Subject: camera-guided weed sprayer for cotton trials

Hello,

We are a crop research group. We need a camera-guided spot sprayer, carried on a tractor's three-point hitch, that tells weeds from young cotton and sprays only the weeds. We will build ten a year for trials on partner farms, and will often change the row equipment ourselves. We hope to stay under 120,000 euros each for parts and labour.

It treats eight rows at 1,016 mm, and must adapt to spacings from 610 to 1,524 mm, with fewer rows where they no longer fit. At 11 km/h or faster it should put 250 to 400 l/ha on treated ground, at up to 4.8 bar. Within 100 mm of a row's centre one shot may wet a strip no wider than 40 mm; elsewhere 200 mm will do. Plants stand up to 250 mm tall, and bed height above the furrow varies by 150 mm between farms. The outer rows must follow ground that rises 8 degrees or falls 2 degrees from the middle. Expect full sun, dust and wind. It carries 450 kg of mix.

Our tractors have a category 3 hitch (ISO 730: 965 mm between lower shoulders, mast 685 mm high). They are up to 4 m wide, and their tyres reach back to the lower pins. One remote valve gives 180 bar and 45 l/min through ISO 5675 couplers. Our instruments run on 12 V. Dry mass must stay below 2,500 kg.

Farm tracks leave us 8 m of width. On the road it rides lengthwise on a trailer that takes 10 m by 4 m. It must stand safely without a tractor, and carry the ASABE S276 slow-vehicle emblem.

We must be able to reach any nozzle or camera in the field without dismantling the machine. Anyone in the cab or beside the machine must be able to stop it.

Regards,
Field robotics group

## Design

**What the field asks of one row**

1. **Design speed 3.6 m/s.** This is 13 km/h, which leaves a margin over 11. Eight rows at 1,016 mm make 8.13 m of treated width.

2. **Sixteen spray cells a row.** Cells of 30 mm throughout would need 34 valves a row, 272 in all, which works against the cost aim. Cells of 120 mm throughout break the 40 mm limit. So ten 30 mm cells cover the middle 300 mm, and three 120 mm cells stand on each side: 300 + 720 = 1,020 mm, with 128 valves in all.
   - A narrow nozzle has three 0.3 mm jets that land 10 mm apart. At 0.22 l/min it lays 0.22 / (0.03 × 3.6 × 60) = 0.034 l/m², or 340 l/ha.
   - A wide nozzle holds a bought 30 degree fan tip, 327 mm above the ground: 2 × 327 × tan 15° = 175 mm wet. At 0.85 l/min it lays about 330 l/ha, counted on its 120 mm cell.

3. **The valve closes on the nozzle itself.** A remote valve would leave a filled pipe to dribble after each shot. Here a sprung plunger seats on the nozzle's 3 mm crest. At 6.2 bar the liquid holds it down with 0.62 × 7.07 = 4.4 N, against a rated pull of 6 N. That leaves 1.6 N for the spring, whose force is to be fixed and tried with a hot coil. The 0.8 mm stroke takes 5 ms, or 18 mm of travel.

**Rows that must pass one another**

4. **One clamped carrier a row.** A closed 120 × 60 × 3 mm tube holds two cameras, two lights, the controller and the manifold. Two U-bolts clamp it to a 100 mm rail. Fixed mounts would need a new hole pattern for every trial. A manifold is 940 mm long and would collide with its neighbour at 610 mm, so alternate ones sit 250 mm further back. The front camera is 635 mm ahead of the nearer nozzles, which gives the processor 0.18 s.

**Eight metres of track, and uneven ground**

5. **A centre section and two wings.** A rigid beam would be 8.7 m wide and fail on the tracks. The hinge pins lie at 1,360 mm, above the 1,310 mm roof. With pins at toolbar height, the wing's roof would swing inward into the centre hood.

6. **Fold cylinders.** Each has a 90 mm bore and a 45 mm rod: 4,770 mm² × 18 MPa = 86 kN. The lever is 200 mm with the wing level and again when folded, so it gives 17 kN m there, and up to 24 in between. The wing is estimated to need 10. A counterbalance valve holds it. In work a float valve opens both ports, and the wing rides on its own wheel between a buffer 3 degrees down and 10 degrees up.

7. **Frame sections.** The toolbar is 178 × 178 × 9.5 mm S355 tube. At full pull a hinge pin pushes on its centre part 435 mm above the axis: 86 kN × 435 mm / 322,000 mm³ = 116 MPa of bending, and 14 more of compression. When one wing folds alone, its cylinder pulls the mast sideways 546 mm above the toolbar: 47 kN m, or 146 MPa. The 40 mm hinge pin sees 86 kN / (2 × 1,249 mm²) = 34 MPa in double shear.

8. **Wheels in the furrows.** Four gauge wheels run at 1,016 and 3,048 mm from the middle. A self-locking M20 jack sets each over 200 mm. With 16 kN on one wheel over a bump, the 50 mm spindle carries 16,000 × 122 / 12,200 = 160 MPa at the leg's face. At the journal's shoulder it is 16,000 × 60 / 6,280 = 153 MPa, which the 1.2 mm radius about doubles; fatigue there and at the weld is to be worked out.

**Shade and still air without much mass**

9. **Coated cloth on aluminium tube.** About 30 m² of 1 mm steel would weigh 235 kg, nearly all our margin under 2,500 kg. Skirts hang to 100 mm above the ground. The centre hood stops 100 mm behind the lower pins, clear of the tyres.

10. **Laps at the hinges.** An 80 mm gap lets the wing's lower edge swing in. Aluminium laps reach up to 315 mm in from the wing's frame, and the rear one still overlaps the centre hood by 47 mm at its foot at 10 degrees up. Five lift-off rear doors open onto the nozzles and rear cameras.

**One oil supply for liquid and current**

11. **Pump and alternator on hydraulic motors.** All nozzles open take 8 × (10 × 0.22 + 6 × 0.85) = 58 l/min, and 66 at 4.5 bar; the pump gives 100. Its shaft takes 5 N m × 471 rad/s = 2.4 kW, and the alternator delivers 2.2 kW. The tractor offers 13.5 kW. Rows take 8 × 14 = 112 A and machine outputs up to 15 A, out of 160 A.

12. **A polyethylene tank.** At 7 mm wall it weighs about 24 kg; 2 mm stainless would weigh about 57. Polyethylene creeps, so springs keep its straps tight.

**Making ten a year**

- Frame: sawn tube and laser-cut plate, welded. Hinge holes are reamed in line after welding.
- Pins, hubs, spindles and nozzles: turned. Hinge and cylinder pins are also hardened and ground.
- Hood: bent and sawn aluminium tube, folded sheet, cloth cut flat and sewn.
- Valve cassettes: milled acetal. Injection moulds would not pay back at 240 pieces a year.
- Manifold tubes and plates: stainless, sawn or laser-cut, against the chemicals.
- Tank: rotationally moulded.
- Bought: valves, fan tips, cameras, lights, processors, cylinders, pump, alternator, battery, wheels, bearings, seals, fittings, the emblem's facing, and the cab's stop button with its cable and plug.

**Assembly and service**

1. Weld and paint the centre frame and wings; press in the hinge bushes.
2. Fit buffers, shim and pin the wings, then clamp on the wheels.
3. Build each manifold on the bench, then complete its carrier and clamp it to the rail. Set-back rows go last.
4. Bolt on the hood frames, wings first; fit and screw down the covers.
5. Fit cylinders and hydraulic block, then bolt tank, pump and power box to the deck from above.
6. Clamp on the stands, run cables on the trays with a loop at each hinge, run the hoses, flush, and hang the doors.

In service, a drain cock empties a row before its nozzles are pulled.

**Check against the brief**

- Eight rows at 1,016 mm: met. Spacings from 610 to 1,524 mm: met for clamping; above 1,016 mm some rows come off, and as the rest move apart, strips between them go unsprayed, up to about 450 mm wide at 1,524 mm. The spare carriers must then hang midway, at most 762 mm from each row, which their 1,020 mm covers; seven treat three rows and the four furrows around them. A fourth row would leave such a strip beside the next pass.
- 11 km/h: sized for 13; recognition within 0.18 s to be tested.
- 250 to 400 l/ha: partly met. Counted on their cells, wide and narrow nozzles lay about 330 and 340 at 13 km/h and 3.5 bar, but a wide nozzle that fires alone spreads over 175 mm of bare ground and lays about 225. At 11 km/h the narrow nozzles would reach 400. So the machine controller has the bypass valve hold 4.5 bar at 13 km/h, and lowers it with the square of the speed, to 4.5 × (11 / 13)² = 3.2 bar at 11, which keeps the dose: √(4.5 / 3.5) = 1.13 lifts 225 to 255, and 340 to 385. But a fan widens with pressure, and 255 has only 2% to spare, which a loss of 0.2 bar between the deck's sensor and the nozzles would use up. So the set pressure must allow for that loss, and the wide nozzles' dose and width at 4.5 bar are still to be measured.
- Wet width: 30 mm cells and 175 mm fans, the nearest of which ends 122 mm from the row's centre; met by calculation at 3.5 bar; drift, and the fans' width at 4.5 bar, to be tested.
- 4.8 bar: not shown at the nozzles. The pump gives 5, which leaves 0.2 for strainer, flow meter, valves and hoses; their loss at full flow is to be worked out, and pump or hoses enlarged if it is more. The tube is sized for 6.2; the seals are to be tested.
- Plants 250 mm tall: met. The nozzles clear them at 327 mm, the rear doors' lower edges at 305 and the bows' ends at 329; only the cloth skirts brush them. With a hem 100 mm lower, the doors would brush anything above 205 mm. The price is doorways 522 mm high along the slope instead of 644. Bed height 150 mm: met, 200.
- Outer rows 8 degrees up, 2 down: met, 10 and 3.
- 450 kg of mix: met; the tank holds about 500 litres.
- Hitch: met, 965 mm between shoulders, mast 685. Tyres: met, 100 mm behind the pins, and 165 between a 4 m tractor and the level wings. Oil: met, 9.2 of 13.5 kW even at half efficiency. 12 V: met, about 128 of 160 A.
- Mass below 2,500 kg: our budget was 2,000 kg, and the pieces add up to an estimated 2,230. Within the limit, to be weighed.
- 8 m tracks: met, 7.04 m, or 7.34 m with the wing wheels fully lowered.
- Trailer: met, 8.75 × 3.38 m, though still a wide load.
- Standing alone: met with wings pinned and tank drained. Left full, with rear stands 518 mm behind the toolbar, it would tip at an estimated 9 degrees and press 395 kPa under the rear feet. That just passes ISO 4254-1 (8.5 degrees, 400 kPa), but the 5 kPa to spare on two feet of 220 × 140 mm are only 308 N, and the step and handrail that the deck needs will add more from far behind them. So the rear stands are 800 mm behind the toolbar, and 1,050 instead of 768 mm behind the front ones: 395 × 768 / 1,050 = 289 kPa, which leaves 6.8 kN on the two feet. At 2,680 kg the centre of mass lies 450 mm ahead of the feet's rear edge instead of 168: tan 9° × 450 / 168 = 0.42, or about 23 degrees. The rear arms carry 8.9 kN × 691 mm / 47,800 mm³ = 129 MPa. The result is to be checked by weighing.
- Emblem: partly met. The plate is 355 mm high. Paint alone would neither fluoresce nor reflect as the standard asks, so a bought facing that does both is glued to it. Its place, 200 mm right of the middle, is missed: the standard asks for the middle or left of it, so the plate must move there, clear of the fill coupler.
- Access to nozzles and cameras: missed at the front cameras and on the deck, else to be tested. The doors open towards them, but the nozzles lie up to 1.1 m ahead of the openings' lower edges at 411 mm, with their tips 84 mm below these, some up to 0.4 m to the side, and the front cameras 1.8 m. Those must slide back 0.6 m for service, on a path clear of the feed hose, hose tee and manifold hanger, which now block it. The nozzles are beyond an arm's length; if one can't lean in far enough, the manifolds must slide back too. There is no step to the deck; the tank fills from the rear coupler, but lid, strainers and power box are tended up there, so a step with a handrail must be added; its way over the rear hood, clear of the middle door, and its load on the stands are to be worked out. The model below has neither the sliding cameras, nor this step, nor the emblem's new place, nor the corner buttons and the cab's button of the next point; it can't be released until they are in.
- Stopping: buttons on the power box and at both wing tips share one circuit with a socket for the cab's button, which comes with each machine on a cable with its plug; while it is unplugged the circuit is open, and nothing runs. Missed with the wings folded, else to be tested. Folded wings lift theirs to 1,360 + 1,995 = 3,355 mm, so each rear corner of the centre section needs a button too; its mount on the hood frame, and its cable's way past bows and laps to the power box, are to be worked out.
- Sun, dust and wind: to be tested.
- 120,000 euros: not costed; parts and labour must be priced before release. Fewer valves, milled cassettes and sawn or laser-cut frame parts serve it.

design.py (build123d, millimetres) builds the pieces and their assembly, and ends with product, the parts list, where each made piece names the folder of its shop programs. Its other words: bodies: what moves as one, the first standing still; joins: how the copies of a body hold; joints: a tree, each at 0 in the pose drawn; stops: copies that meet at the end of a range; loops: pins that close a linkage; couples: gears, screws, belts and cables; rolls: how it runs on the floor; cables: drawn only; order: each copy with the way it comes from, and how far; show: about six seconds of the product at work; stands: false if it is held, hung or bolted down; mounted: what a wall, door or bench holds; along: threaded on before the wire is fixed; carries: the load of its use; yearly: how many are made in a year; spec: the ratings, loads, sizes and flows of such a product; drives: what moves each axis; tools: tool points with their payload. Part 1 of 6:

FILE: design.py
"""Eight-row camera-guided weed sprayer for a tractor's three-point hitch. x is forward, y to the driver's left, the toolbar lies on x = 0."""

import math

from build123d import *


SIDES = (-1, 1)  # right, left
PLATE, THIN_PLATE, SHEET = 12, 5, 3

# Toolbar, mast and hitch (ISO 730 category 3)
BAR, BAR_WALL, BAR_Z, BAR_END_Y = 178, 9.5, 925, 4360
BAR_TOP, BAR_BOTTOM = BAR_Z + BAR / 2, BAR_Z - BAR / 2
END_PLATE, VENT_D, JAW_PLAY = 200, 12, 1  # the toolbar's section may be 1.4 over size
HITCH_X, HITCH_Z, HITCH_SPAN, HITCH_GAP, HITCH_PLATE = 400, 600, 965, 60, 20
TOP_LINK_Z, TOP_LINK_GAP = HITCH_Z + 685, 52
LOWER_PIN_D, TOP_PIN_D, HITCH_PLAY, LINCH_D, LINCH_AT = 36.6, 31.75, 0.6, 11, 8
HITCH_PLATE_YS = (HITCH_SPAN / 2 - HITCH_PLATE / 2, HITCH_SPAN / 2 + HITCH_GAP + HITCH_PLATE / 2)
LOWER_GRIP, TOP_GRIP = HITCH_GAP + 2 * HITCH_PLATE, TOP_LINK_GAP + 2 * HITCH_PLATE

# Wing hinges and fold cylinders. Folded, the machine is 7 m wide, for headlands and field tracks; on the road it goes lengthwise on a trailer.
HINGE_Y, HINGE_Z, LEVER, FOLD = 2160, 1360, 200, 90
CENTRE_BAR_END, WING_BAR_FROM, BUFFER_D, BUFFER, BUFFER_THREAD, BUFFER_STUD = 2096, 2197, 150, 50, 16, 41  # a wing floats 3 degrees down, onto a rubber buffer
BUFFER_EDGE = Vector(HINGE_Z - BAR_Z + BUFFER_D / 2, HINGE_Y - CENTRE_BAR_END - PLATE - BUFFER)  # below and inside the hinge
DROOP = round(math.degrees(math.asin((WING_BAR_FROM - PLATE - HINGE_Y) / BUFFER_EDGE.length) + math.atan2(BUFFER_EDGE.Y, BUFFER_EDGE.X)), 2)
YOKE_RIBS, YOKE_TOP, LUG_FROM, LUG_WEB, LUG_WEB_Z = (84, 24), HINGE_Z + 40, 40, 4, -135  # ribs at root and tip
HINGE_D, HINGE_PLAY, PIN_HEAD_D, PIN_HEAD, KEEPER_R = 40, 0.12, 76, 10, 29
UNDERCUT_R, CENTRE_DEPTH, BUSH_PRESS = 1.5, 4, 0.08
BOSS_D, BOSS_LENGTH, BUSH_D, BUSH_LENGTH, BUSH_FLANGE, SHIM = 70, 146, 48, 45, 13.5, 2  # the shims are chosen to suit the ears' gap
LOCK_R, LOCK_HOLE_D, LOCK_STOW, HINGE_GRIP = 230, 33, (-335, -5), BAR + 2 * PLATE  # a pin through ears and lugs locks a wing down for parking, or up for transport
CYLINDER_Z, ANCHOR_Y, EYE_D, EYE_WIDTH = HINGE_Z + LEVER, 690, 30, 116
CYLINDER_LENGTH, BARREL_LENGTH, STROKE, FOLD_STROKE = HINGE_Y + LEVER - ANCHOR_Y, 1040, 450, 2 * LEVER
DROOP_STROKE = round(math.hypot(*(Vector(LEVER, LEVER).rotate(Axis.Z, -DROOP) + (HINGE_Y - ANCHOR_Y, -LEVER))) - CYLINDER_LENGTH, 2)
ROD_EYE, ROD_THREAD = 130, 36  # the eye screws 15 in or out, and is set so that the closed cylinder lines up the transport lock
BEAM, BEAM_WALL, BEAM_LENGTH = 120, 6, 1120
LUG_X, EAR_X, EYE_GRIP = BEAM / 2 + PLATE / 2, BAR / 2 + PLATE / 2, BEAM + 2 * PLATE
MAST_TOP = CYLINDER_Z - BEAM / 2 - PLATE
BLOCK_BOLTS, BLOCK_HALF, BLOCK_DEPTH, BLOCK_ZS = [(y, z) for y in (-45, 45) for z in (1420, 1460)], 110, 126, (1400, 1690)
HOLDING_VALVE_END, HOLDING_VALVE_DROP = 510, 80  # on the barrel, from its eye
STATION_Y, STATION, STATION_HEIGHT, STATION_FOOT, STATION_SCREWS, STATION_GLAND = 4155, 68, 60, 4, ((-45, -22), (45, 22)), (-48, 30)  # stop button at each wing's tip

# Row rails and cable trays
RAIL, RAIL_WALL, RAIL_X, STUB_WIDTH = 100, 5, -330, 50
CENTRE_RAIL_END, END_STUB_Y, WING_STUB_YS = HINGE_Y - 10, 1980, (2235, 3650)
STUB_YS = [0, *[s * y for s in SIDES for y in WING_STUB_YS]]
STUB_LENGTH = -BAR / 2 - RAIL_X - RAIL / 2
TRAY_X, TRAY_Z, TRAY_WIDTH, TRAY_HEIGHT, TRAY_SHEET, TIE_PITCH = -250, 1063, 90, 20, 2, 300
CENTRE_TRAY_END, WING_TRAY = 1620, (2290, 3470)
STOP_LANE_X, SIGNAL_Z = TRAY_X + 13, 1122

# Parking stands and gauge wheels, which share their tube sizes
POST, POST_WALL, POST_TOP, FOOT_Z, FOOT, FOOT_PLATE = 76, 4, 2030, 680, (220, 140), PLATE  # parked with a full tank: 289 kPa under the rear feet, and about 23 degrees to tip
SLEEVE, SLEEVE_WALL, SLEEVE_LENGTH, SET_PIN_D, SET_PIN_LENGTH, SET_HOLE_D = 90, 6, 240, 16, 115, 16.5
STAND_XS, STAND_Y, STAND_PIN_Z = (-800, 250), 4280, 900
ARM_HEIGHT, ARM_WIDTH, ARM_WALL = 120, 60, 5
BAR_CLAMP, BAR_CLAMP_HEIGHT, BAR_BOLT_D, BAR_BOLT_Y = 20, 250, 16, 68
BAR_CLAMP_X = BAR / 2 + BAR_CLAMP
STAND_BOLTS = [(y, z) for y in (-45, 45) for z in (-99, 99)]
WHEEL_YS, WHEEL_R, WHEEL_OFFSET, WHEEL_TRAVEL, WHEEL_STEP = (-3048, -1016, 1016, 3048), 260, 160, (-150, 50), 50
WHEEL_SETTINGS = range(WHEEL_TRAVEL[0], WHEEL_TRAVEL[1] + 1, WHEEL_STEP)
LEG_X, LEG_FOOT, LEG_TOP, LEG_SLEEVE_FROM = -BAR_CLAMP_X - SLEEVE / 2, 50, 1060, 735
JACK_D, JACK_PITCH, JACK_NUT, JACK_RELIEF, JACK_COLLAR_D, JACK_COLLAR, JACK_NECK, JACK_WASHER, JACK_SPRING = 20, 2.5, 20, 4, 40, 10, 16, 3, 0.6
JACK_Z = LEG_TOP + JACK_NUT + WHEEL_TRAVEL[1] + JACK_COLLAR  # the collar's top
JACK_STOP_D, JACK_HEAD_Z = 6, JACK_WASHER + PLATE + JACK_SPRING
JACK_STOP_Z = LEG_TOP + WHEEL_TRAVEL[0] - JACK_STOP_D / 2 - JACK_Z
JACK_TIP, JACK_TOP, JACK_NECK_PITCH, JACK_NECK_THREAD = JACK_STOP_Z - 12, 39, 2, 28  # tip and top, from the collar
JACK_SLOT, JACK_FLAP, FLAP_X, WING_FLAP_Y = (36, 560), (76, 620), LEG_X - 8, 3120  # a socket reaches the jacks through the roof
SPINDLE_D, JOURNAL_D, SHOULDER_R, SPINDLE_SHOULDER, JOURNAL_END, SPINDLE_THREAD, SPINDLE_END, SPINDLE_WASHER = 50, 40, 1.2, 100, 188, 20, 225, 4
SPINDLE_PITCH, CROSS_PIN_D = 1.5, 4
BEARING_D, BEARING_WIDTH, CONE_WIDTH, CUP_WIDTH, OUTER_CONE = 80, 19.75, 18, 16, 191  # ISO 355, 30208
HUB_D, HUB_BORE, HUB_FROM, HUB_TO, FLANGE_D, FLANGE_FROM, FLANGE_TO = 104, 70, 86, 206, 185, 140, 154
CUP_PRESS, RING_PLAY, SEAL_R = 0.06, 0.1, BEARING_D / 2 + 0.2  # rubber-cased seals are sold over size
WHEEL_PCD, WHEEL_BOLTS, RIM_BORE, RIM_DISC, PILOT_PLAY, PILOT_LENGTH = 152.4, 6, 117.5, 5, 0.5, 10  # six-on-six implement wheel, with a 4.62 in centre hole
WHEEL_BOLT_D, WHEEL_BOLT_PITCH, WHEEL_BOLT_LENGTH, WHEEL_BOLT_HEAD = 12.7, 1.27, 22, 19  # 1/2-20 UNF, with a cone seat
ENCODER_WHEELS, ENCODER_SCREW_ZS = (1, 2), (95, 115)  # both inner wheels

# Hood
HEM, HEM_SLOPE, BREAK_Z, REAR_SLOPE, ROOF_Z, BROW_X, FRONT_SLOPE = (-2475, 305), 55, 795, 23, 1310, -110, 25  # the hem clears plants of 250
BREAK = (HEM[0] + (BREAK_Z - HEM[1]) / math.tan(math.radians(HEM_SLOPE)), BREAK_Z)
RIDGE = (BREAK[0] + (ROOF_Z - BREAK_Z) / math.tan(math.radians(REAR_SLOPE)), ROOF_Z)
WING_FRONT_X, WALL_Y, SKIRT_TOP, SKIRT_BOTTOM = 905, 4099, 450, 100
CENTRE_FRONT_X = 300  # clears the tractor's tyres
CLOTH, CLOTH_R, LAP, EYELET_D, SKIRT_FOLD, SKIRT_SEAM = 1, 20, 30, 5.5, 40, 60
TUBE, TUBE_WALL, TUBE_R, PILOT_D = 30, 2, 3, 3.8
BOW_HEIGHT, BOW_WALL, BOW_CORNER, BOW_R, BOW_START, BOW_SHORT = 50, 3, 4, 200, 85, 15
BOW_DEPTH, BOW_UNDERSIDE = TUBE + BOW_HEIGHT / 2, TUBE + BOW_HEIGHT
SPACER_D, SPACER_HOLE, WELD_CHAMFER_D = 13, 13.2, 17
STRUT_FOOT, STRUT_SLOPE, STRUT_HEEL, GUSSET_XS = (-375, 1052), 8, 25, (-1800, -1640)
PURLINS = {"hem": (0, 110), "break": (1, 70), "seam": (1, 490), "ridge": (2, 50), "brow": (2, -78), "front": (3, -35)}  # facet, and distance along it
BOW_BOLTS, WALL_SCREWS = ((2, 120), (3, 190)), ((0, 298), (1, 300), (1, 1000), (3, 900))
DECK_HALF, JOINT_GAP = 760, 5
CENTRE_BOW_YS, WING_BOW_YS = (DECK_HALF + TUBE / 2, 1600), (2780, 3460, WALL_Y - TUBE / 2)
SIDE_PANEL_TO, NARROW_BAND, WIDE_BAND_FROM, EDGE_BAND, BINDING = 1600, (675, 825), 1560, 90, 70
CENTRE_COVER_END, WING_FRAME_Y = 2085, HINGE_Y + 2 * JOINT_GAP  # the wing swings into the gap between them as it floats down
SIDE_PANEL_Y, WING_BATTEN_Y, PURLIN_END_Y = (DECK_HALF + SIDE_PANEL_TO) / 2, 3080, CENTRE_COVER_END - JOINT_GAP - SHEET
BATTEN, MIDDLE_SCREWS, SIDE_SCREWS, WING_SCREWS, LAP_SCREWS = 20, (-600, 0, 600), (-290, 290), (-840, -280, 280, 840), (-395, 395)
REAR_SEAMS, LAP_SEAMS, BINDING_END, BAND_SCREW_Y = ("break", "seam"), ("brow", "front"), 330, PURLIN_END_Y - 25
ALL_SEAMS = (*REAR_SEAMS, "front")  # each has a batten
END_RAIL_Z, UPRIGHT_XS, SKIRT_SCREW_XS = SKIRT_TOP - TUBE / 2, (-1400, -960, 835), range(-2200, 900, 600)
WALL_STRAP_TOP, BUCKLES = 925, ((-960, 730, 2), (-740, 500, 1))  # x, z, layers of cloth beneath
WALL_STUD_AT, WALL_STUD_D = (-1830, 700), 4
LUG_SLOT, LUG_REACH, EAR_REACH, MAST_SLOT, SLOT_ROOM = 120, 520, 380, 95, 3
HITCH_PURLIN_FROM, CURTAIN_SCREW_YS = MAST_SLOT + 10, (135, 460)
CABLE_WINDOW = (-65, 65), (-TRAY_HEIGHT - 3, 72)  # from the tray's back

# Laps at the hinges: each wing reaches in under the centre hood, so far that it still laps when it floats 10 degrees up
LAP_SHEET, LAP_R, LAP_DEPTH, LAP_LAND, CENTRE_RIB, RIB_START = 2, 4, 48, 6, 38, 90
REAR_LAP_XS, REAR_LAP_FOOT, REAR_LAP_REACHES = (-2355, -162), 335, (130, 220, 315)  # from the roof down
FRONT_LAP_XS, FRONT_LAP_REACHES = (185, 278), (165, 315)
LAP_SCREW_RISE, LAP_SCREW_INSET, CHEEK_PURLIN, CHEEK_SCREW_XS = 18, 35, (3, 480), (372, 592, 812)

# Rear doors: half width, and y of handles and of latches from the door's middle
MIDDLE_DOOR, SIDE_DOOR, WING_DOOR = (673, 515, 380), (353, 185, 285), (910, 410, 620)
DOOR_SHEET, DOOR_LAP, DOOR_TOP, DOOR_TAB, DOOR_OPENING = 2, 45, 50, 26, ((0, 130), (1, 54))
DOOR_HANDLE_AT, DOOR_HANDLE_SPAN, RIVET_NUT_D, RIVET_NUT_HEAD = (0, 85), 120, 9, 13
DOOR_LUG, DOOR_LUG_INSET = (20, 40, 6), 120

# Deck and tank
DECK_REAR, DECK_FRONT, DECK_Z, DECK_PLATE, DECK_SIDE = -1630, -205, 1384, 4, 8
JOIST, JOIST_WALL = 60, 4
JOIST_XS, APRON_SCREW_YS = (DECK_REAR + JOIST / 2, -1000, -310), (-700, -240, 240, 700)
CLIP_BOLT_XS, CLIP_BOLT_Z = (-1335, -1150, -950), 1330  # they hold the clips of hoses and cables inside the deck's sides
BRACE_FROM, BRACE_ZS, CLINCH_D, CLINCH_SHANK, CLINCH_BODY = 130, (950, 1030, 1320, 1368), 10.5, 2.2, 5.5
TANK_X, TANK_Z, TANK_R, TANK_HALF, CROWN_R, KNUCKLE_R, TANK_WALL = -655, 1840, 395, 580, 900, 110, 7
NECK_Y, NECK_D, NECK_TOP, MOUTH_D, TANK_BLEND = 180, 260, 412, 140, 14
LID_R, LID_BODY_R, LID_FLANGE, LID_SCREW_R, LID_INSERT = 114, 85, 12, 100, 8
LID_RING, LID_THREAD, LID_PITCH, LID_ENGAGED = 10, 125, 6, 15
HANDLE_SHEET, HANDLE_WIDTH, HANDLE_BEND, HANDLE_LENGTH, HANDLE_RISE, HANDLE_ANGLE = 4, 60, 145, 150, 25, 135
PORT_YS, PORT_DROP, PORT_FACE, PORT_BOSS_D, PORT_D = (50, 220), 320, 345, 100, 25  # level switch, return
SUMP_Y, SUMP_D, SUMP_DROP, SUMP_ROOM, ELBOW_DROP = -120, 200, 490, 30, 60
SUCTION_Z, DRAIN_Z, TEE_SLOT = TANK_Z - SUMP_DROP - ELBOW_DROP, DECK_Z - 110, (150, 44)  # sump, tee and coupler lie on a fall
STRAP_Y, STRAP_WIDTH, STRAP_SHEET = 350, 40, 1.5
STRAP_GAP, STRAP_SPLAY, STRAP_FOOT_X, STRAP_FOOT, STRAP_BOLT_Y = 30, 2, 414, (36, 120), 40
STRAP_SPRING, STRAP_SPACER_D, STRAP_WASHER = 50, 15, 3  # each spring is 64 long when free, and presses with 740 N
CRADLE_WIDTH, CRADLE_HALF, CRADLE_HEIGHT, CRADLE_SLOTS, CRADLE_PITCH = 700, 590, 205, 8, 80
PAD_WIDTH, PAD_ANGLE = 100, 45
STOP_ANGLE, STOP_SIZE, STOP_RUBBER, STOP_GUSSET_X = 19, (200, 80), 10, 80  # a padded stop lies against each dome
CRADLE_BOLTS = [(x, y) for x in (-220, 220) for y in (-500, 500)]
EMBLEM_Y, EMBLEM_HEIGHT, EMBLEM_Z, EMBLEM_SHEET, EMBLEM_FACING, EMBLEM_BOLTS = -200, 355, 50, 4, 0.5, ((85, -55), (85, 55))  # slow-vehicle emblem, ASABE S276
LINE_X, LINE_Z, UNIT_FOOT, TAIL, LONG_TAIL = -1385, TANK_Z - PORT_DROP - DECK_Z, 12, 50, 70
FILL_Y, FILL_Z, COUPLER_X, COUPLER_BACK = -35, 24, -125, -100
PUMP_INLET, PUMP_OUTLET, TERMINAL_PITCH, BATTERY_TERMINAL, ALTERNATOR_TERMINAL, BUTTON_DEPTH, RECEIVER_STUD, RECEIVER_THREAD = 80, 120, 90, (165, 160), 115, 30, 12, 16
BOX_AT, BOX_SIZE, BOX_WALL = (-1390, -455), (200, 370, 230), 2
MODULE_XS, MODULE_Y, MODULE_HEIGHT, SOCKET_PITCH = (62, 0, -62), -35, 65, 18  # fuses, network, machine controller
GLAND_ZS, BUTTON_Y, BUTTON_Z, RELAY_HEIGHT, ALTERNATOR_Z, MOTOR = (125, 190), -90, 150, 70, 150, 90
FLOOR_GLANDS, FLOOR_GLAND_D = ((-80, 120), (-80, 155)), 15  # for the right and left wing's stop button
BANK_X, BANK_Y, BANK_PITCH = -1545, 500, 52
SECTION_YS = [(k - 3.5) * BANK_PITCH for k in range(8)]
BANK_END, FLUSH_VALVE = SECTION_YS[-1] + BANK_PITCH / 2, 26
BANK_INLET, BANK_OUTLET = BANK_END + 50, 80
UNITS = {  # place on the deck, and bolts from there
    "Suction strainer": ((-1205, SUMP_Y), ((45, 45), (-45, -45))),
    "Pump": ((LINE_X, SUMP_Y), ((-65, -62), (-65, 62))),
    "Accumulator": ((LINE_X, 80), ((-92, 0), (92, 0))),
    "Bypass valve": ((LINE_X, PORT_YS[1]), ((-48, -28), (48, 28))),
    "Flow meter": ((LINE_X, 360), ((-48, 0), (48, 0))),
    "Pressure strainer": ((LINE_X, 500), ((-48, 0), (48, 0))),
    "Section valves": ((BANK_X, BANK_Y), ((55, -200), (55, 200))),
    "Fill coupler": ((-1550, FILL_Y), ((0, -30), (0, 30))),
    "Alternator": ((-1170, -640), ((-85, 115), (85, 115))),
    "Battery": ((-1220, 570), ((0, -165), (0, 165))),
    "Fuse module": ((BOX_AT[0] + MODULE_XS[0], BOX_AT[1] + MODULE_Y), ((0, -112), (0, 112))),
    "Network switch": ((BOX_AT[0] + MODULE_XS[1], BOX_AT[1] + MODULE_Y), ((0, -112), (0, 112))),
    "Machine controller": ((BOX_AT[0] + MODULE_XS[2], BOX_AT[1] + MODULE_Y), ((0, -112), (0, 112))),
    "Stop relay": ((BOX_AT[0], BOX_AT[1] + 130), ((-45, 0), (45, 0))),
}
MODULES = ("Fuse module", "Network switch", "Machine controller")
MODULE_WINDOW, SENSOR_X, PUMP_OIL, ALTERNATOR_OIL, BATTERY_DROP_Y, LEVEL_DROP_X = (30, 184), -1462, (-1508, SUMP_Y), (-1170, -460), 350, -1105
LANE_PITCH, HOSE_GROMMET, CABLE_GROMMET, GROMMET_WALL, GROMMET_BARB = 22, 17, 6, 3, 0.5
GROMMETS = {  # bore, and places on the deck
    HOSE_GROMMET: [*[(BANK_X, BANK_Y + y) for y in SECTION_YS], *[(PUMP_OIL[0], PUMP_OIL[1] + s * LANE_PITCH) for s in SIDES],
                   *[(ALTERNATOR_OIL[0] + s * LANE_PITCH, ALTERNATOR_OIL[1]) for s in SIDES], *[(UNITS["Battery"][0][0] + s * TERMINAL_PITCH / 2, BATTERY_DROP_Y) for s in SIDES]],
    CABLE_GROMMET: [*[(SENSOR_X, UNITS[name][0][1]) for name in ("Bypass valve", "Flow meter", "Pressure strainer")], (LEVEL_DROP_X, PORT_YS[0])],
}

# Row units
ROW_PITCH, ROWS = 1016, 8
ROW_YS = [(k - (ROWS - 1) / 2) * ROW_PITCH for k in range(ROWS)]
U_BOLT_D, U_BOLT_Y, U_BOLT_TAIL = 12, 35, 24
CLAMP_PLATE, CLAMP_PAD, CLAMP_WIDTH, CLAMP_FROM, CLAMP_HEIGHT, BUMPER_WIDTH, CLAMP_HOLES = 15, 8, 150, 680, 160, 380, 9
CLAMP_X = RAIL_X - RAIL / 2 - CLAMP_PAD - CLAMP_PLATE
CARRIER_Z, CARRIER_WIDTH, CARRIER_HEIGHT, CARRIER_WALL, CARRIER_END = 760, 120, 60, 3, -1950
UNDERSIDE_Z = CARRIER_Z - CARRIER_HEIGHT
ACCESS = {5: 11, 6: 13, 8: 20}  # holes through which a screw and its driver reach the carrier's far wall
LIGHT_XS, CAMERA_XS, CASE_X, HANGER_XS, TEE_AHEAD = (-520, -1780), (-640, -1900), -900, (-1230, -1480), 140  # alternate manifolds are set back
LIGHT_SCREWS, CAMERA_SCREWS, CAMERA_PILOT = ((0, -18), (0, 18)), ((-23, -23), (23, 23)), 20
LIGHT_SOCKET, CAMERA_SOCKET = (120, -82), (52, -92)  # y and z of their mouths, from the seat
HANGER_WIDTH, HANGER_DEPTH, HANGER_HEAD, HANGER_LAND = 150, 72, 8, 6
HANGER_BOLTS = [(x, y) for x in (24, 56) for y in (-42, 42)]
JUNCTION_Z, JUNCTION_SIZE, JUNCTION_SOCKET, JUNCTION_SCREW_YS, TEE_Z, TEE_ARM = 560, (30, 136, 40), 84, (-50, 50), 660, 45

# Manifold: ten narrow nozzles between two sets of three wide ones
MANIFOLD_Z, NARROW_PITCH, WIDE_PITCH, NARROW, WIDE = 367, 30, 120, 10, 3  # their cells cover 1020
NARROW_LENGTH, WIDE_LENGTH = NARROW * NARROW_PITCH, (WIDE - 1) * WIDE_PITCH + NARROW_PITCH
WIDE_Y = (NARROW_LENGTH + WIDE * WIDE_PITCH) / 2
NARROW_YS = [(k - (NARROW - 1) / 2) * NARROW_PITCH for k in range(NARROW)]
WIDE_PLACES = [(k - (WIDE - 1) / 2) * WIDE_PITCH for k in range(WIDE)]
WIDE_YS = [s * WIDE_Y + y for s in SIDES for y in WIDE_PLACES]
VALVE_YS = sorted(NARROW_YS + WIDE_YS)
BACK_PLATE, PIPE, PIPE_WALL, PIPE_R, PIPE_PORT, PIPE_CAP = 4, 20, 2, 3, 4, 24
NARROW_ROOM, WELD_ROOM, PLUG_WELD_D, PLUG_WELD_YS = 1, 5, 8, (-430, -150, 150, 430)  # room at a cassette's ends: acetal grows 0.1 mm a metre and degree more than steel
MANIFOLD_LENGTH = 2 * (WIDE_Y + WELD_ROOM) + WIDE_LENGTH
COCK_Y, COCK_BORE, COCK_SOCKET_D, COCK_SOCKET = (NARROW_LENGTH - WIDE_LENGTH) / 4 + WIDE_Y / 2, 6, 14, 12  # in the tube's floor, between two cassettes
GASKET, GASKET_SQUEEZED, GASKET_RING, GASKET_WEB = 3, 2.4, 12, 3
CASSETTE_DEPTH, CASSETTE_HEIGHT, SLOT_WIDTH, SLOT_DEPTH, VALVE_X = 56, 56, 20.5, PIPE + GASKET_SQUEEZED, 41
CASSETTE_SCREWS = [(y, z) for y in (-60, 60) for z in (-19, 19)]
INSERT_D, INSERT_LENGTH, INSERT_HOLE = 6, 10, 12
RETAINER, RETAINER_X, RETAINER_HEEL, NARROW_RETAINER_YS, WIDE_RETAINER_YS, KEY_WINDOW = 4, 24, 4, (-90, 0, 90), (-90, 90), (11.3, 19)
VALVE_THREAD, VALVE_PITCH, VALVE_ENGAGED, VALVE_TAPPED, VALVE_STROKE, VALVE_HEIGHT, PLUNGER_D = 10, 1, 20, 24, 0.8, 46, 6
CHAMBER_D, NOZZLE_D, NOZZLE_PLAY, NOZZLE_HEAD, NOZZLE_SNOUT, NOZZLE_FLATS, NOZZLE_SHANK, SEAT_D, SEAT_Z = 9, 18, 0.2, 13, 8, 11, 22, 3, 24
NOZZLE_BORE, NOZZLE_FLOOR, JET_D, JET_PITCH, JET_SPLAY = 2.5, 1.5, 0.3, 0.9, 1.6  # at 3.5 bar, 0.22 l/min from three jets that land 10 apart
TIP_THREAD, TIP_PITCH, TIP_TAPPED, TIP_DRILLED = 9.73, 0.907, 8, 10  # R 1/8, ISO 7-1
TIP_LENGTH, FAN_D = 12, 1.5  # at 3.5 bar, 0.85 l/min in a fan of 30 degrees, which is 175 wide on the ground and 122 on a weed of 100
RING_BORE, RING_CORD, GLAND_D, GLAND_DEPTH, LEAD_IN = 8.5, 2, 12, 2.7, 0.5  # a nozzle's O-ring is squeezed across by a fifth
RING_DEPTH, RING_SEAT_D = 1.6, 13.5  # and a valve's, 9 x 2, endwise by a fifth
FEED_D, FEED_WALL, FEED_R, FEED_OUT, FEED_AHEAD, BARB_LENGTH = 12, 1.5, 24, 36, 55, 32
FEED_LINE, FEED_Y = [(0, 0), (0, FEED_OUT, FEED_R), (FEED_AHEAD, FEED_OUT)], MANIFOLD_LENGTH / 2 - 3

# Row controller
CASE_LENGTH, CASE_WIDTH, CASE_RIM, CASE_CORNER, POCKET_DEPTH, POCKET_R, CASE_FLOOR = 280, 130, 8, 6, 44, 28, 12
FIN_HEIGHT, FIN_GAP, FIN_PITCH, FIN_GAPS = 12, 8, 12, 10
SEAL_CORD, GROOVE_WIDTH, GROOVE_DEPTH, LID_SHEET, LID_LENGTH, MOUNT_HEIGHT, MOUNT_THREAD = 3, 4, 2, 6, 345, 20, 8
MOUNTS = [(x, y) for x in (-158, 158) for y in (-35, 35)]
CASE_Z = CARRIER_Z + MOUNT_HEIGHT + LID_SHEET
CASE_SCREWS = [(x * (CASE_LENGTH / 2 - CASE_RIM), y * (CASE_WIDTH / 2 - CASE_RIM)) for x in SIDES for y in SIDES]
CASE_THREAD, FLOOR_THREAD = (14, 18), (7.5, 9)  # tapped, drilled
SOCKET_LENGTH = 22
SOCKET_KINDS = {"network": (16, 15, 13), "camera": (16, 15, 13), "light": (16, 15, 13), "power": (20, 23, 19), "valves": (25, 27, 19)}  # thread, barrel, and height on the case
SOCKET_XS = {"network": 90, "front camera": 64, "rear camera": 38, "power": 6, "front light": -26, "rear light": -52, "valves": -88}
SOCKETS = {name: (x, *SOCKET_KINDS[name.split()[-1]]) for name, x in SOCKET_XS.items()}
BOARD_X, BOARD_LENGTH, BOARD_WIDTH, BOARD_THICKNESS, BOARD_INSET, BOARD_RELIEF, LAND = -34, 160, 90, 1.6, 5, 4, (9, 10)
BOARD_SCREWS = [(x * (BOARD_LENGTH / 2 - BOARD_INSET), y * (BOARD_WIDTH / 2 - BOARD_INSET)) for x in SIDES for y in SIDES]
BOARD_RELIEFS = (BOARD_LENGTH + 4, BOARD_WIDTH - 2 * LAND[1], 9), (BOARD_LENGTH - 2 * LAND[0], BOARD_WIDTH + 14, 9)
BOARD_PLUGS = {**{name: (SOCKET_XS[name] - BOARD_X, 26) for name in ("power", "front light", "rear light", "valves")}, "processor": (66, 0)}  # seen from the fins
PROCESSOR_X, PROCESSOR_SIZE, PROCESSOR_FOOT = 82, (50, 87, 20), 4
PROCESSOR_SCREWS = [(x * 29.5, y * 30) for x in SIDES for y in SIDES]

# Fasteners
CLEARANCE = {3: 3.4, 4: 4.5, 5: 5.5, 6: 6.6, 8: 9, 12: 13.5, 16: 17.5}
CAP_HEADS = {3: (5.5, 2.5), 4: (7, 3), 5: (8.5, 4), 6: (10, 5), 8: (13, 6)}  # head, key
HEXAGONS = {8: (13, 5.3, 6.8, 9.2), 12: (18, 7.5, 10.8, 14.4), 16: (24, 10, 14.8, 19.6), 20: (30, 12.5, 18, 24)}  # across flats, bolt head, nut, nut with insert
CASTLES = {16: (13, 19, 22), 20: (16, 22, 28)}  # DIN 935: foot of the slots, height, crown

FORE, AFT, LEFT, RIGHT, UP, DOWN = (1, 0, 0), (-1, 0, 0), (0, 1, 0), (0, -1, 0), (0, 0, 1), (0, 0, -1)
STANDING = (Align.CENTER, Align.CENTER, Align.MIN)
CUT = Mode.SUBTRACT


# Sketches and features

def facing(at, way, across=None):
    return Plane(at, x_dir=across, z_dir=way).location


def blend(before, corner, after, radius):
    """Start, middle and end of the arc that rounds a corner."""
    u, v = (before - corner).normalized(), (after - corner).normalized()
    half = math.radians(u.get_angle(v)) / 2
    reach = radius / math.tan(half)
    return corner + u * reach, corner + (u + v).normalized() * (radius / math.sin(half) - radius), corner + v * reach


def rounded(corners, closed=False):
    """A line through corners (u, v) or (u, v, radius)."""
    points = [Vector(*c[:2]) for c in corners]
    turns = [blend(points[k - 1], p, points[(k + 1) % len(points)], c[2]) if len(c) > 2 else (p, None, p) for k, (p, c) in enumerate(zip(points, corners))]
    edges = []
    for (start, middle, end), following in zip(turns, turns[1:] + turns[:closed]):
        if middle is not None:
            edges.append(Edge.make_three_point_arc(start, middle, end))
        if (following[0] - end).length > 1e-6:
            edges.append(Edge.make_line(end, following[0]))
    return Wire(edges)


def outline(*corners):
    return Face(rounded(corners, closed=True))


def shifted(points, distance):
    """The same line, moved to its left."""
    line = [Vector(*p[:2]) for p in points]
    normals = [Vector(0, 0, 1).cross(b - a).normalized() for a, b in zip(line, line[1:])]
    moved = [p + (m + n) * (distance / (1 + m.dot(n))) for p, m, n in zip(line, normals[:1] + normals, normals + normals[-1:])]
    return [(p.X, p.Y) for p in moved]


def folded(points, thickness, radius):
    """The section of a sheet that lies to the left of a line; a corner may give its own inside radius."""
    left, near, far = shifted(points, thickness), [], []
    for a, b, c, q in zip(points, points[1:], points[2:], left[1:]):
        inside = b[2] if len(b) > 2 else radius
        turns_left = (b[0] - a[0]) * (c[1] - b[1]) > (b[1] - a[1]) * (c[0] - b[0])
        near.append((*b[:2], inside + thickness * turns_left))
        far.append((*q, inside + thickness * (not turns_left)))
    return outline(points[0], *near, points[-1], left[-1], *far[::-1], left[0])


def box_section(width, height, wall, radius=None):
    radius = radius or 2 * wall
    with BuildSketch() as section:
        RectangleRounded(width, height, radius)
        RectangleRounded(width - 2 * wall, height - 2 * wall, radius - wall, mode=CUT)
    return section.sketch


def rod(d, length, at=(0, 0, 0), way=UP, mode=Mode.ADD):
    with Locations(facing(at, way)):
        Cylinder(d / 2, length, align=STANDING, mode=mode)


def bore(d, length, at=(0, 0, 0), way=UP):
    rod(d, length, at, way, CUT)


def cross_hole(d, length, at, way):
    with Locations(facing(at, way)):
        Cylinder(d / 2, length, mode=CUT)


def tapped_hole(d, pitch, tapped, drilled, at, way):
    """A blind thread, with the drill's point below it."""
    core = (d - pitch) / 2
    bore(d, tapped, at, way)
    bore(2 * core, drilled, at, way)
    with Locations(facing(Vector(at) + Vector(way) * drilled, way)):
        Cone(core, 0, core / math.tan(math.radians(59)), align=STANDING, mode=CUT)


def countersink(mouth_d, d, at, way):
    with Locations(facing(at, way)):
        Cone(mouth_d / 2, d / 2, (mouth_d - d) / 2, align=STANDING, mode=CUT)


def block(xs, ys, zs, mode=Mode.ADD):
    with Locations((sum(xs) / 2, sum(ys) / 2, sum(zs) / 2)):
        Box(abs(xs[1] - xs[0]), abs(ys[1] - ys[0]), abs(zs[1] - zs[0]), mode=mode)


def about(half):
    return -half, half


def hexagon(flats, height, z=0):
    extrude(Plane.XY.offset(z) * Face(Wire.make_polygon([Vector(flats / math.sqrt(3), 0).rotate(Axis.Z, 60 * k) for k in range(6)])), height, dir=UP)


def turned(*corners):
    """A body about z, from its half section (radius, z)."""
    revolve(Plane.XZ * outline(*corners), Axis.Z)


def centre_hole(z, way):
    """Corners of the 60 degree hole for the tailstock, in an end face at z."""
    return (CENTRE_DEPTH * math.tan(math.radians(30)), z), (0, z + way * CENTRE_DEPTH)


def window(us, vs, radius):
    with Locations((sum(us) / 2, sum(vs) / 2)):
        RectangleRounded(us[1] - us[0], vs[1] - vs[0], radius, mode=CUT)


def holes(d, places):
    with Locations(*places):
        Circle(d / 2, mode=CUT)


# The hood's line, seen from the right

def roof_line(front_x):
    return [HEM, BREAK, RIDGE, (BROW_X, ROOF_Z), (front_x, ROOF_Z - (front_x - BROW_X) * math.tan(math.radians(FRONT_SLOPE)))]


def roof_height(x, depth=0):
    line = shifted(roof_line(WING_FRONT_X), -depth)
    a, b = next(((a, b) for a, b in zip(line, line[1:]) if x <= b[0]), line[-2:])
    return a[1] + (x - a[0]) * (b[1] - a[1]) / (b[0] - a[0])


def hem_x(z, depth=0):
    slope = math.radians(HEM_SLOPE)
    return HEM[0] + (z - HEM[1]) / math.tan(slope) + depth / math.sin(slope)


def on_roof(facet, distance, front_x=WING_FRONT_X):
    """A place under the cloth, with z outward; a negative distance counts from the facet's front edge."""
    a, b = (Vector(x, 0, z) for x, z in roof_line(front_x)[facet:facet + 2])
    way = (b - a).normalized()
    return facing((b if distance < 0 else a) + way * distance, way.cross(Vector(LEFT)), way)


def roof_point(facet, distance, depth=0, front_x=WING_FRONT_X):
    point = (on_roof(facet, distance, front_x) * Pos(0, 0, -depth)).position
    return point.X, point.Z


def cover_section(line, layer=0):
    return folded(shifted(line, layer * CLOTH), CLOTH, CLOTH_R + layer * CLOTH)


def cover_line(front_x):
    return [*roof_line(front_x), (front_x, SKIRT_TOP)]


def bow_line(front_x):
    corners = shifted(roof_line(front_x), -BOW_DEPTH)[1:-1]
    return [roof_point(0, BOW_START, BOW_DEPTH), *[(*p, BOW_R) for p in corners], roof_point(3, -BOW_SHORT, BOW_DEPTH, front_x)]


def across(section, y0, y1, mode=Mode.ADD):
    """Extrudes a section in x and z from y0 to y1."""
    extrude(Pos(0, y0, 0) * (Plane.XZ * section), y1 - y0, dir=LEFT, mode=mode)


def roof_holes(d, places, ys, front_x=WING_FRONT_X):
    with Locations(*[on_roof(*place, front_x) * Pos(0, y, 0) for place in places for y in ys]):
        Cylinder(d / 2, 8 * CLOTH, mode=CUT)


def eyelets(seams, ys, front_x):
    roof_holes(EYELET_D, [PURLINS[seam] for seam in seams], ys, front_x)


def roof_slot(ys, start, end):
    """Cuts the cloth square to itself, from a place on one facet to one on the next."""
    ends = [roof_point(*start), roof_point(end[0], 0), roof_point(*end)]
    across(outline(*shifted(ends, 10), *shifted(ends, -10)[::-1]), *ys, CUT)


def slope_slot(half, ys):
    """Cuts the front slope close beside plates that stand up through it."""
    ends = [roof_point(3, (x - BROW_X) / math.cos(math.radians(FRONT_SLOPE))) for x in about(half + SLOT_ROOM)]
    across(outline(*shifted(ends, 10), *shifted(ends, -10)[::-1]), *ys, CUT)


# Frame

def cross_tube(width, height, wall, length, radius=None):
    with BuildPart() as tube:
        across(box_section(width, height, wall, radius), *about(length / 2))
    return tube.part


def make_centre_toolbar():
    return cross_tube(BAR, BAR, BAR_WALL, 2 * CENTRE_BAR_END)


def make_wing_toolbar():
    with BuildPart() as toolbar:
        across(box_section(BAR, BAR, BAR_WALL), *about((BAR_END_Y - WING_BAR_FROM) / 2))
        for x, y in STATION_SCREWS:
            bore(5, BAR_WALL, (x, STATION_Y + y - (BAR_END_Y + WING_BAR_FROM) / 2, BAR / 2), DOWN)
    return toolbar.part


def make_cylinder_beam():
    return cross_tube(BEAM, BEAM, BEAM_WALL, BEAM_LENGTH)


def make_centre_rail():
    return cross_tube(RAIL, RAIL, RAIL_WALL, 2 * CENTRE_RAIL_END)


def make_wing_rail():
    return cross_tube(RAIL, RAIL, RAIL_WALL, WING_STUB_YS[-1] - WING_STUB_YS[0] + STUB_WIDTH + 20)


def rail_stub(length):
    """Carries a rail, and ends the travel of the rows beside it."""
    with BuildPart() as stub:
        extrude(Plane.YZ * box_section(STUB_WIDTH, RAIL, RAIL_WALL), length, dir=AFT)
    return stub.part


def make_rail_stub():
    return rail_stub(STUB_LENGTH)


def make_end_stub():
    """Stands on a hinge ear."""
    return rail_stub(STUB_LENGTH - PLATE)


def cable_tray(length):
    """A channel, open below, with slots for the ties that hold hoses and cables on its back."""
    half = TRAY_WIDTH / 2
    with BuildPart() as tray:
        across(folded([(half, -TRAY_HEIGHT), (half, 0), (-half, 0), (-half, -TRAY_HEIGHT)], TRAY_SHEET, TRAY_SHEET), *about(length / 2))
        with BuildSketch(), GridLocations(0, TIE_PITCH, 1, round(length / TIE_PITCH)):
            SlotOverall(TRAY_WIDTH - 24, 10)
        extrude(amount=-TRAY_SHEET, mode=CUT)
    return tray.part


def make_centre_tray():
    return cable_tray(CENTRE_TRAY_END)


def make_wing_tray():
    return cable_tray(WING_TRAY[1] - WING_TRAY[0])


def make_mast():
    with BuildPart() as mast:
        extrude(box_section(BAR, BAR, BAR_WALL), MAST_TOP - BAR_TOP)
        for y, z in BLOCK_BOLTS:
            bore(8, BAR_WALL, (-BAR / 2, y, z - BAR_TOP), FORE)
    return mast.part


def make_end_plate():
    with BuildPart() as plate:
        with BuildSketch():
            RectangleRounded(END_PLATE, END_PLATE, 15)
            Circle(VENT_D / 2, mode=CUT)
        extrude(amount=PLATE)
    return plate.part


def make_lower_hitch_plate():
    """Hooks over the toolbar, whose middle is its origin."""
    jaw, pin_z = BAR / 2 + JAW_PLAY, HITCH_Z - BAR_Z
    with BuildPart() as plate:
        with BuildSketch(Plane.XZ):
            add(outline((-40, jaw), (-40, 135, 15), (130, 135, 40), (200, -75, 80), (HITCH_X + 70, pin_z + 40, 50), (HITCH_X + 70, pin_z - 70, 50),
                        (HITCH_X - 70, pin_z - 70, 60), (-70, -155, 20), (-70, -jaw), (BAR / 2, -jaw), (BAR / 2, jaw)))
            holes(LOWER_PIN_D + HITCH_PLAY, [(HITCH_X, pin_z)])
        extrude(amount=HITCH_PLATE / 2, both=True)
    return plate.part


def make_top_hitch_plate():
    root = BAR / 2 - HITCH_X
    with BuildPart() as plate:
        with BuildSketch(Plane.XZ):
            add(outline((root, -135), (60, -50, 45), (60, 55, 45), (root, 185)))
            Circle((TOP_PIN_D + HITCH_PLAY) / 2, mode=CUT)
        extrude(amount=HITCH_PLATE / 2, both=True)
    return plate.part


def hitch_pin(d, grip):
    r, head, length = d / 2, 25, grip + 32
    with BuildPart() as pin:
        turned((0, 12), (head - 2, 12), (head, 10), (head, 0), (r, 0), (r, 5 - length), (r - 3, -length), *centre_hole(-length, 1))
        cross_hole(LINCH_D, 2 * d, (0, 0, -grip - LINCH_AT), FORE)
    return pin.part


def make_lower_hitch_pin():
    return hitch_pin(LOWER_PIN_D, LOWER_GRIP)


def make_top_hitch_pin():
    return hitch_pin(TOP_PIN_D, TOP_GRIP)


def make_lock_pin():
    """In work it is stowed in the ears, clear of the lugs."""
    return hitch_pin(TOP_PIN_D, HINGE_GRIP)


def make_hinge_ear():
    heel, edge = BAR_Z - 65 - HINGE_Z, CENTRE_BAR_END - HINGE_Y
    with BuildPart() as ear:
        with BuildSketch(Plane.YZ):
            add(outline((-EAR_REACH, heel, 20), (edge, heel, 10), (edge, -325), (60, -30, 60), (60, 60, 50), (-EAR_REACH, 40, 40)))
            Circle(HINGE_D / 2, mode=CUT)
            holes(LOCK_HOLE_D, [(-LOCK_R, 0), LOCK_STOW])
            holes(8, [(0, KEEPER_R)])
        extrude(amount=PLATE / 2, both=True)
    return ear.part


def make_hinge_yoke():
    """Closes the centre toolbar and carries the buffer. Its arms are ribs on the ears, which lead the wing's fore-and-aft loads into the toolbar"""
    ear, base, top = HINGE_GRIP / 2, END_PLATE / 2, YOKE_TOP - BAR_Z
    root, tip = (ear + rib for rib in YOKE_RIBS)
    half = [(base + 15, -base, 15), (root, 40, 40), (root, base + 10, 100), (tip, top, 12), (ear, top), (ear, base, 8)]
    with BuildPart() as yoke:
        with BuildSketch(Plane.XZ):
            add(outline(*half, *[(-x, *rest) for x, *rest in half[::-1]]))
            Circle(BUFFER_THREAD / 2, mode=CUT)
        extrude(amount=PLATE / 2, both=True)
    return yoke.part


def make_ear_web():
    """Ties the ears' inner ends, and shuts the hood off from the trough between them"""
    with BuildPart() as web:
        Box(BAR, THIN_PLATE, HINGE_Z - BAR_TOP, align=STANDING)
    return web.part


def make_wing_lug():
    base = BAR_TOP - HINGE_Z
    with BuildPart() as lug:
        with BuildSketch(Plane.YZ):
            add(outline((LUG_FROM, base), (LUG_REACH, base), (490, -10, 60), (285, 290, 40), (-75, 290, 30), (-75, 40, 30),
                        (-LOCK_R - 45, 40, 35), (-LOCK_R - 45, -40, 35), (LUG_FROM, -170, 60)))
            window((120, 440), (-295, LUG_WEB_Z - 20), 50)
            Circle((BOSS_D + 0.4) / 2, mode=CUT)
            holes(EYE_D, [(LEVER, LEVER)])
            holes(LOCK_HOLE_D, [(-LOCK_R, 0), (0, LOCK_R)])  # down, and folded
            holes(8, [(LEVER, LEVER + KEEPER_R)])
        extrude(amount=PLATE / 2, both=True)
    return lug.part


def make_lug_web():
    """Boxes a wing's two lugs, and is the roof between them"""
    front, back = LUG_FROM + 15, LUG_REACH - 35
    with BuildPart() as web:
        extrude(Plane.YZ * folded([(front, BAR_TOP - HINGE_Z), (front, LUG_WEB_Z), (back, LUG_WEB_Z), (back, ROOF_Z - HINGE_Z)], LUG_WEB, 2 * LUG_WEB), BEAM / 2, both=True)
    return web.part


def make_anchor_plate():
    with BuildPart() as plate:
        with BuildSketch(Plane.YZ):
            add(outline((-310, -42, 10), (48, -42, 40), (48, 42, 40), (-310, 42, 10)))
            Circle(EYE_D / 2, mode=CUT)
            holes(8, [(0, KEEPER_R)])
        extrude(amount=PLATE / 2, both=True)
    return plate.part


def make_hinge_boss():
    with BuildPart() as boss:
        Cylinder(BOSS_D / 2, BOSS_LENGTH)
        chamfer(boss.edges().filter_by(GeomType.CIRCLE), 1)
        Cylinder(BUSH_D / 2, BOSS_LENGTH, mode=CUT)
        bore(6, BOSS_D / 2, (BOSS_D / 2, 0, 0), AFT)  # grease nipple
    return boss.part


def make_hinge_bush():
    """Pressing it in closes its bore by half of the pin's play; its flange takes the thrust."""
    inner, outer, flange = HINGE_D / 2, (BUSH_D + BUSH_PRESS) / 2, 32
    with BuildPart() as bush:
        turned((inner + 1, BUSH_FLANGE), (flange, BUSH_FLANGE), (flange, 0), (outer, 0), (outer, 2 - BUSH_LENGTH), (outer - 0.7, -BUSH_LENGTH),
               (inner + 1, -BUSH_LENGTH), (inner, 1 - BUSH_LENGTH), (inner, BUSH_FLANGE - 1))
    return bush.part


def pivot_pin(d, grip):
    """A bolt through its head keeps it in, and from turning."""
    r, head, length = (d - HINGE_PLAY) / 2, PIN_HEAD_D / 2, grip + 8
    with BuildPart() as pin:
        turned((0, PIN_HEAD), (head - 1, PIN_HEAD), (head, PIN_HEAD - 1), (head, 0), (r - UNDERCUT_R, 0, UNDERCUT_R), (r - UNDERCUT_R, -2 * UNDERCUT_R, UNDERCUT_R),
               (r, -2 * UNDERCUT_R), (r, 4 - length), (r - 2, -length), *centre_hole(-length, 1))
        bore(CLEARANCE[8], PIN_HEAD, (KEEPER_R, 0, 0))
    return pin.part


def make_hinge_pin():
    return pivot_pin(HINGE_D, HINGE_GRIP)


def make_cylinder_pin():
    return pivot_pin(EYE_D, EYE_GRIP)


def bracket_nose():
    """The front of a plate that stands on the toolbar and reaches up beside a bow."""
    depth = TUBE + 2
    return [(*shifted(roof_line(WING_FRONT_X), -depth)[3], 60), (110, roof_height(110, depth), 15), (76, BAR_TOP), (-BAR / 2, BAR_TOP),
            (-BAR / 2, BAR_Z - 70), (-130, BAR_Z - 70, 15), (-255, BAR_TOP, 40)]


def cable_window():
    """The tray straddles the tongue in it."""
    (left, right), (low, high), tongue = *CABLE_WINDOW, TRAY_WIDTH / 2 - 2.5 * TRAY_SHEET
    add(Pos(TRAY_X, TRAY_Z) * outline((left, low, 8), (-tongue, low, 4), (-tongue, -TRAY_SHEET), (tongue, -TRAY_SHEET), (tongue, low, 4), (right, low, 8), (right, high, 15), (left, high, 15)),
        mode=CUT)


def bow_bolt_places():
    return [roof_point(*place, BOW_DEPTH) for place in BOW_BOLTS]


def make_bow_bracket():
    top = ROOF_Z - TUBE - 2
    with BuildPart() as bracket:
        with BuildSketch(Plane.XZ):
            add(outline((-840, top, 15), *bracket_nose(), (-360, BAR_TOP, 60), (-840, top - 45, 15)))
            cable_window()
            add(outline((-690, 1235, 10), (-360, 1235, 25), (-360, 1075, 25)), mode=CUT)
            window((-130, 20), (1070, 1170), 30)
            holes(CLEARANCE[8], [*bow_bolt_places(), STRUT_FOOT])
        extrude(amount=THIN_PLATE / 2, both=True)
    return bracket.part


def make_deck_side():
    top, step = DECK_Z - DECK_PLATE, ROOF_Z - TUBE - 2
    with BuildPart() as side:
        with BuildSketch(Plane.XZ):
            add(outline((DECK_REAR, top), (DECK_FRONT, top), (DECK_FRONT, step, 5), *bracket_nose(), (DECK_REAR, BAR_TOP)))
            cable_window()
            holes(CLEARANCE[8], [*bow_bolt_places(), STRUT_FOOT])
            holes(8, [(x, CLIP_BOLT_Z) for x in CLIP_BOLT_XS])
        extrude(amount=DECK_SIDE / 2, both=True)
    return side.part

def make_deck_brace():
    """A shear wall from the toolbar up to the front joist, which takes the deck's side loads"""
    xs = [-BAR / 2] * 2 + [JOIST_XS[-1] + JOIST / 2 + SHEET] * 2
    with BuildPart() as brace:
        across(folded(list(zip(xs, BRACE_ZS)), SHEET, SHEET), *about((DECK_HALF - DECK_SIDE - BRACE_FROM) / 2))
    return brace.part


def joist(screw_ys=()):
    with BuildPart() as tube:
        across(box_section(JOIST, JOIST, JOIST_WALL), *about(DECK_HALF - DECK_SIDE))
        for y in screw_ys:
            bore(4, JOIST_WALL, (-JOIST / 2, y, 0), FORE)
    return tube.part


def make_deck_joist():
    return joist()


def make_rear_joist():
    return joist(APRON_SCREW_YS)


def deck_bolts():
    """Where each part is bolted through the deck."""
    bolts = {name: [(x + u, y + v) for u, v in places] for name, ((x, y), places) in UNITS.items()}
    bolts["Cradle"] = [(TANK_X + x, y) for x, y in CRADLE_BOLTS]
    bolts["Warning triangle"] = [(DECK_REAR + x, EMBLEM_Y + y) for x, y in EMBLEM_BOLTS]
    bolts["Tank strap"] = [(TANK_X + x, y + v) for y in about(STRAP_Y) for x in about(STRAP_FOOT_X) for v in about(STRAP_BOLT_Y)]
    return bolts


def make_deck_plate():
    with BuildPart() as plate:
        with BuildSketch():
            add(outline((DECK_REAR, -DECK_HALF), (DECK_FRONT, -DECK_HALF), (DECK_FRONT, DECK_HALF), (DECK_REAR, DECK_HALF)))
            with Locations(*[UNITS[name][0] for name in MODULES]):
                RectangleRounded(*MODULE_WINDOW, 6, mode=CUT)
            for d, places in GROMMETS.items():
                holes(d + 2 * GROMMET_WALL, places)
            with Locations(UNITS["Suction strainer"][0]):
                RectangleRounded(*TEE_SLOT, 6, mode=CUT)
            holes(SUMP_D + 2 * SUMP_ROOM, [(TANK_X, SUMP_Y)])
            holes(FLOOR_GLAND_D + 2, [(BOX_AT[0] + x, BOX_AT[1] + y) for x, y in FLOOR_GLANDS])
            holes(CLINCH_D, [place for places in deck_bolts().values() for place in places])
        extrude(amount=DECK_PLATE)
    return plate.part


# Stands and gauge wheels

def make_sleeve():
    with BuildPart() as sleeve:
        extrude(box_section(SLEEVE, SLEEVE, SLEEVE_WALL), SLEEVE_LENGTH / 2, both=True)
        cross_hole(SET_HOLE_D, SLEEVE, (0, 0, 0), LEFT)
    return sleeve.part


def bar_clamp(bolts):
    """Is bolted against the toolbar, anywhere along it."""
    with BuildPart() as plate:
        with BuildSketch(Plane.YZ):
            RectangleRounded(2 * max(bolts)[0] + 50, BAR_CLAMP_HEIGHT, 15)
            holes(CLEARANCE[BAR_BOLT_D], bolts)
        extrude(amount=BAR_CLAMP / 2, both=True)
    return plate.part


def make_stand_plate():
    return bar_clamp(STAND_BOLTS)


def bar_bolt_places():
    return [(y, z) for y in about(BAR_BOLT_Y) for z in about((BAR + BAR_BOLT_D) / 2)]


def make_wheel_plate():
    """Lets a gauge wheel be moved to the furrow of another row spacing"""
    return bar_clamp(bar_bolt_places())


def stand_arm(stand_x):
    with BuildPart() as arm:
        extrude(Plane.YZ * box_section(ARM_WIDTH, ARM_HEIGHT, ARM_WALL), abs(stand_x) - SLEEVE / 2 - BAR_CLAMP_X, dir=FORE)
    return arm.part


def make_rear_stand_arm():
    return stand_arm(STAND_XS[0])


def make_front_stand_arm():
    return stand_arm(STAND_XS[1])


def make_stand_post():
    """Pinned by its lowest hole for work; for parking it has a hole to each setting of the gauge wheels."""
    bottom = FOOT_Z + FOOT_PLATE
    with BuildPart() as post:
        extrude(box_section(POST, POST, POST_WALL), POST_TOP - SHEET - bottom)
        for z in (STAND_PIN_Z, *[STAND_PIN_Z + FOOT_Z - step for step in WHEEL_SETTINGS]):
            cross_hole(SET_HOLE_D, POST, (0, 0, z - bottom), LEFT)
    return post.part


def make_stand_foot():
    with BuildPart() as foot:
        with BuildSketch():
            RectangleRounded(*FOOT, 15)
            Circle(VENT_D / 2, mode=CUT)
        extrude(amount=FOOT_PLATE)
    return foot.part


def make_post_cap():
    with BuildPart() as cap:
        with BuildSketch():
            RectangleRounded(POST - POST_WALL, POST - POST_WALL, 6)
        extrude(amount=SHEET)
    return cap.part


def make_leg_sleeve():
    with BuildPart() as sleeve:
        extrude(box_section(SLEEVE, SLEEVE, SLEEVE_WALL), JACK_Z + JACK_WASHER - LEG_SLEEVE_FROM)
    return sleeve.part


def make_wheel_leg():
    with BuildPart() as leg:
        extrude(Pos(0, 0, -LEG_FOOT) * box_section(POST, POST, POST_WALL), LEG_TOP - WHEEL_R + LEG_FOOT)
        cross_hole(SPINDLE_D, POST, (0, 0, 0), LEFT)
        cross_hole(2 * JACK_STOP_D, POST, (0, 0, JACK_Z + JACK_STOP_Z - WHEEL_R), LEFT)  # the jack's stop pin is driven in through it
        for z in ENCODER_SCREW_ZS:
            bore(4, POST_WALL, (0, -POST / 2, z), LEFT)
    return leg.part


def tube_lid(size, corner, hole_d, thickness):
    with BuildPart() as plate:
        with BuildSketch():
            RectangleRounded(size, size, corner)
            Circle(hole_d / 2, mode=CUT)
        extrude(amount=thickness)
    return plate.part


def make_jack_cap():
    """Closes a leg's sleeve, and bears the wheel's load."""
    return tube_lid(SLEEVE - SLEEVE_WALL, 9, JACK_NECK + 0.5, PLATE)


def make_jack_nut():
    return tube_lid(POST - POST_WALL, 6, JACK_D, JACK_NUT)


def castle_pin_z(d):
    return CASTLES[d][0] + CROSS_PIN_D / 2 + 0.5


def make_jack_screw():
    """Sets the spray height, 2.5 mm a turn, and locks itself. Its collar stops the leg above, and the pin in its tip below."""
    r, neck, collar, root = JACK_D / 2, JACK_NECK / 2, JACK_COLLAR_D / 2, JACK_D / 2 - 2
    tip, top, relief = JACK_TIP, JACK_TOP, -JACK_COLLAR - JACK_RELIEF
    with BuildPart() as screw:
        turned((0, top), (neck - 1.5, top), (neck, top - 1.5), (neck, 0), (collar, 0), (collar, -JACK_COLLAR), (root, -JACK_COLLAR), (root, relief), (r, relief),
               (r, tip + 2), (r - 2, tip), *centre_hole(tip, 1))
        cross_hole(JACK_STOP_D, 2 * JACK_D, (0, 0, JACK_STOP_Z), LEFT)
        cross_hole(CROSS_PIN_D, 2 * JACK_D, (0, 0, JACK_HEAD_Z + castle_pin_z(JACK_NECK)), LEFT)
    return screw.part


def make_spindle():
    shank, journal, thread, tail = (SPINDLE_D - 0.1) / 2, (JOURNAL_D - 0.01) / 2, SPINDLE_THREAD / 2, -POST / 2 - 8
    with BuildPart() as spindle:
        turned((0, tail), (shank - 1, tail), (shank, tail + 1), (shank, SPINDLE_SHOULDER - 2), (shank - 1, SPINDLE_SHOULDER), (journal, SPINDLE_SHOULDER, SHOULDER_R),
               (journal, JOURNAL_END - 1), (journal - 1, JOURNAL_END), (thread, JOURNAL_END), (thread, SPINDLE_END - 2), (thread - 2, SPINDLE_END),
               *centre_hole(SPINDLE_END, -1))
        for way in (FORE, LEFT):  # with the nut's six slots, they set the bearings in steps of 0.13
            cross_hole(CROSS_PIN_D, 2 * SPINDLE_THREAD, (0, 0, OUTER_CONE + SPINDLE_WASHER + castle_pin_z(SPINDLE_THREAD)), way)
    return spindle.part


def wheel_bolt_places():
    return [tuple(Vector(WHEEL_PCD / 2, 0).rotate(Axis.Z, 360 * k / WHEEL_BOLTS))[:2] for k in range(WHEEL_BOLTS)]
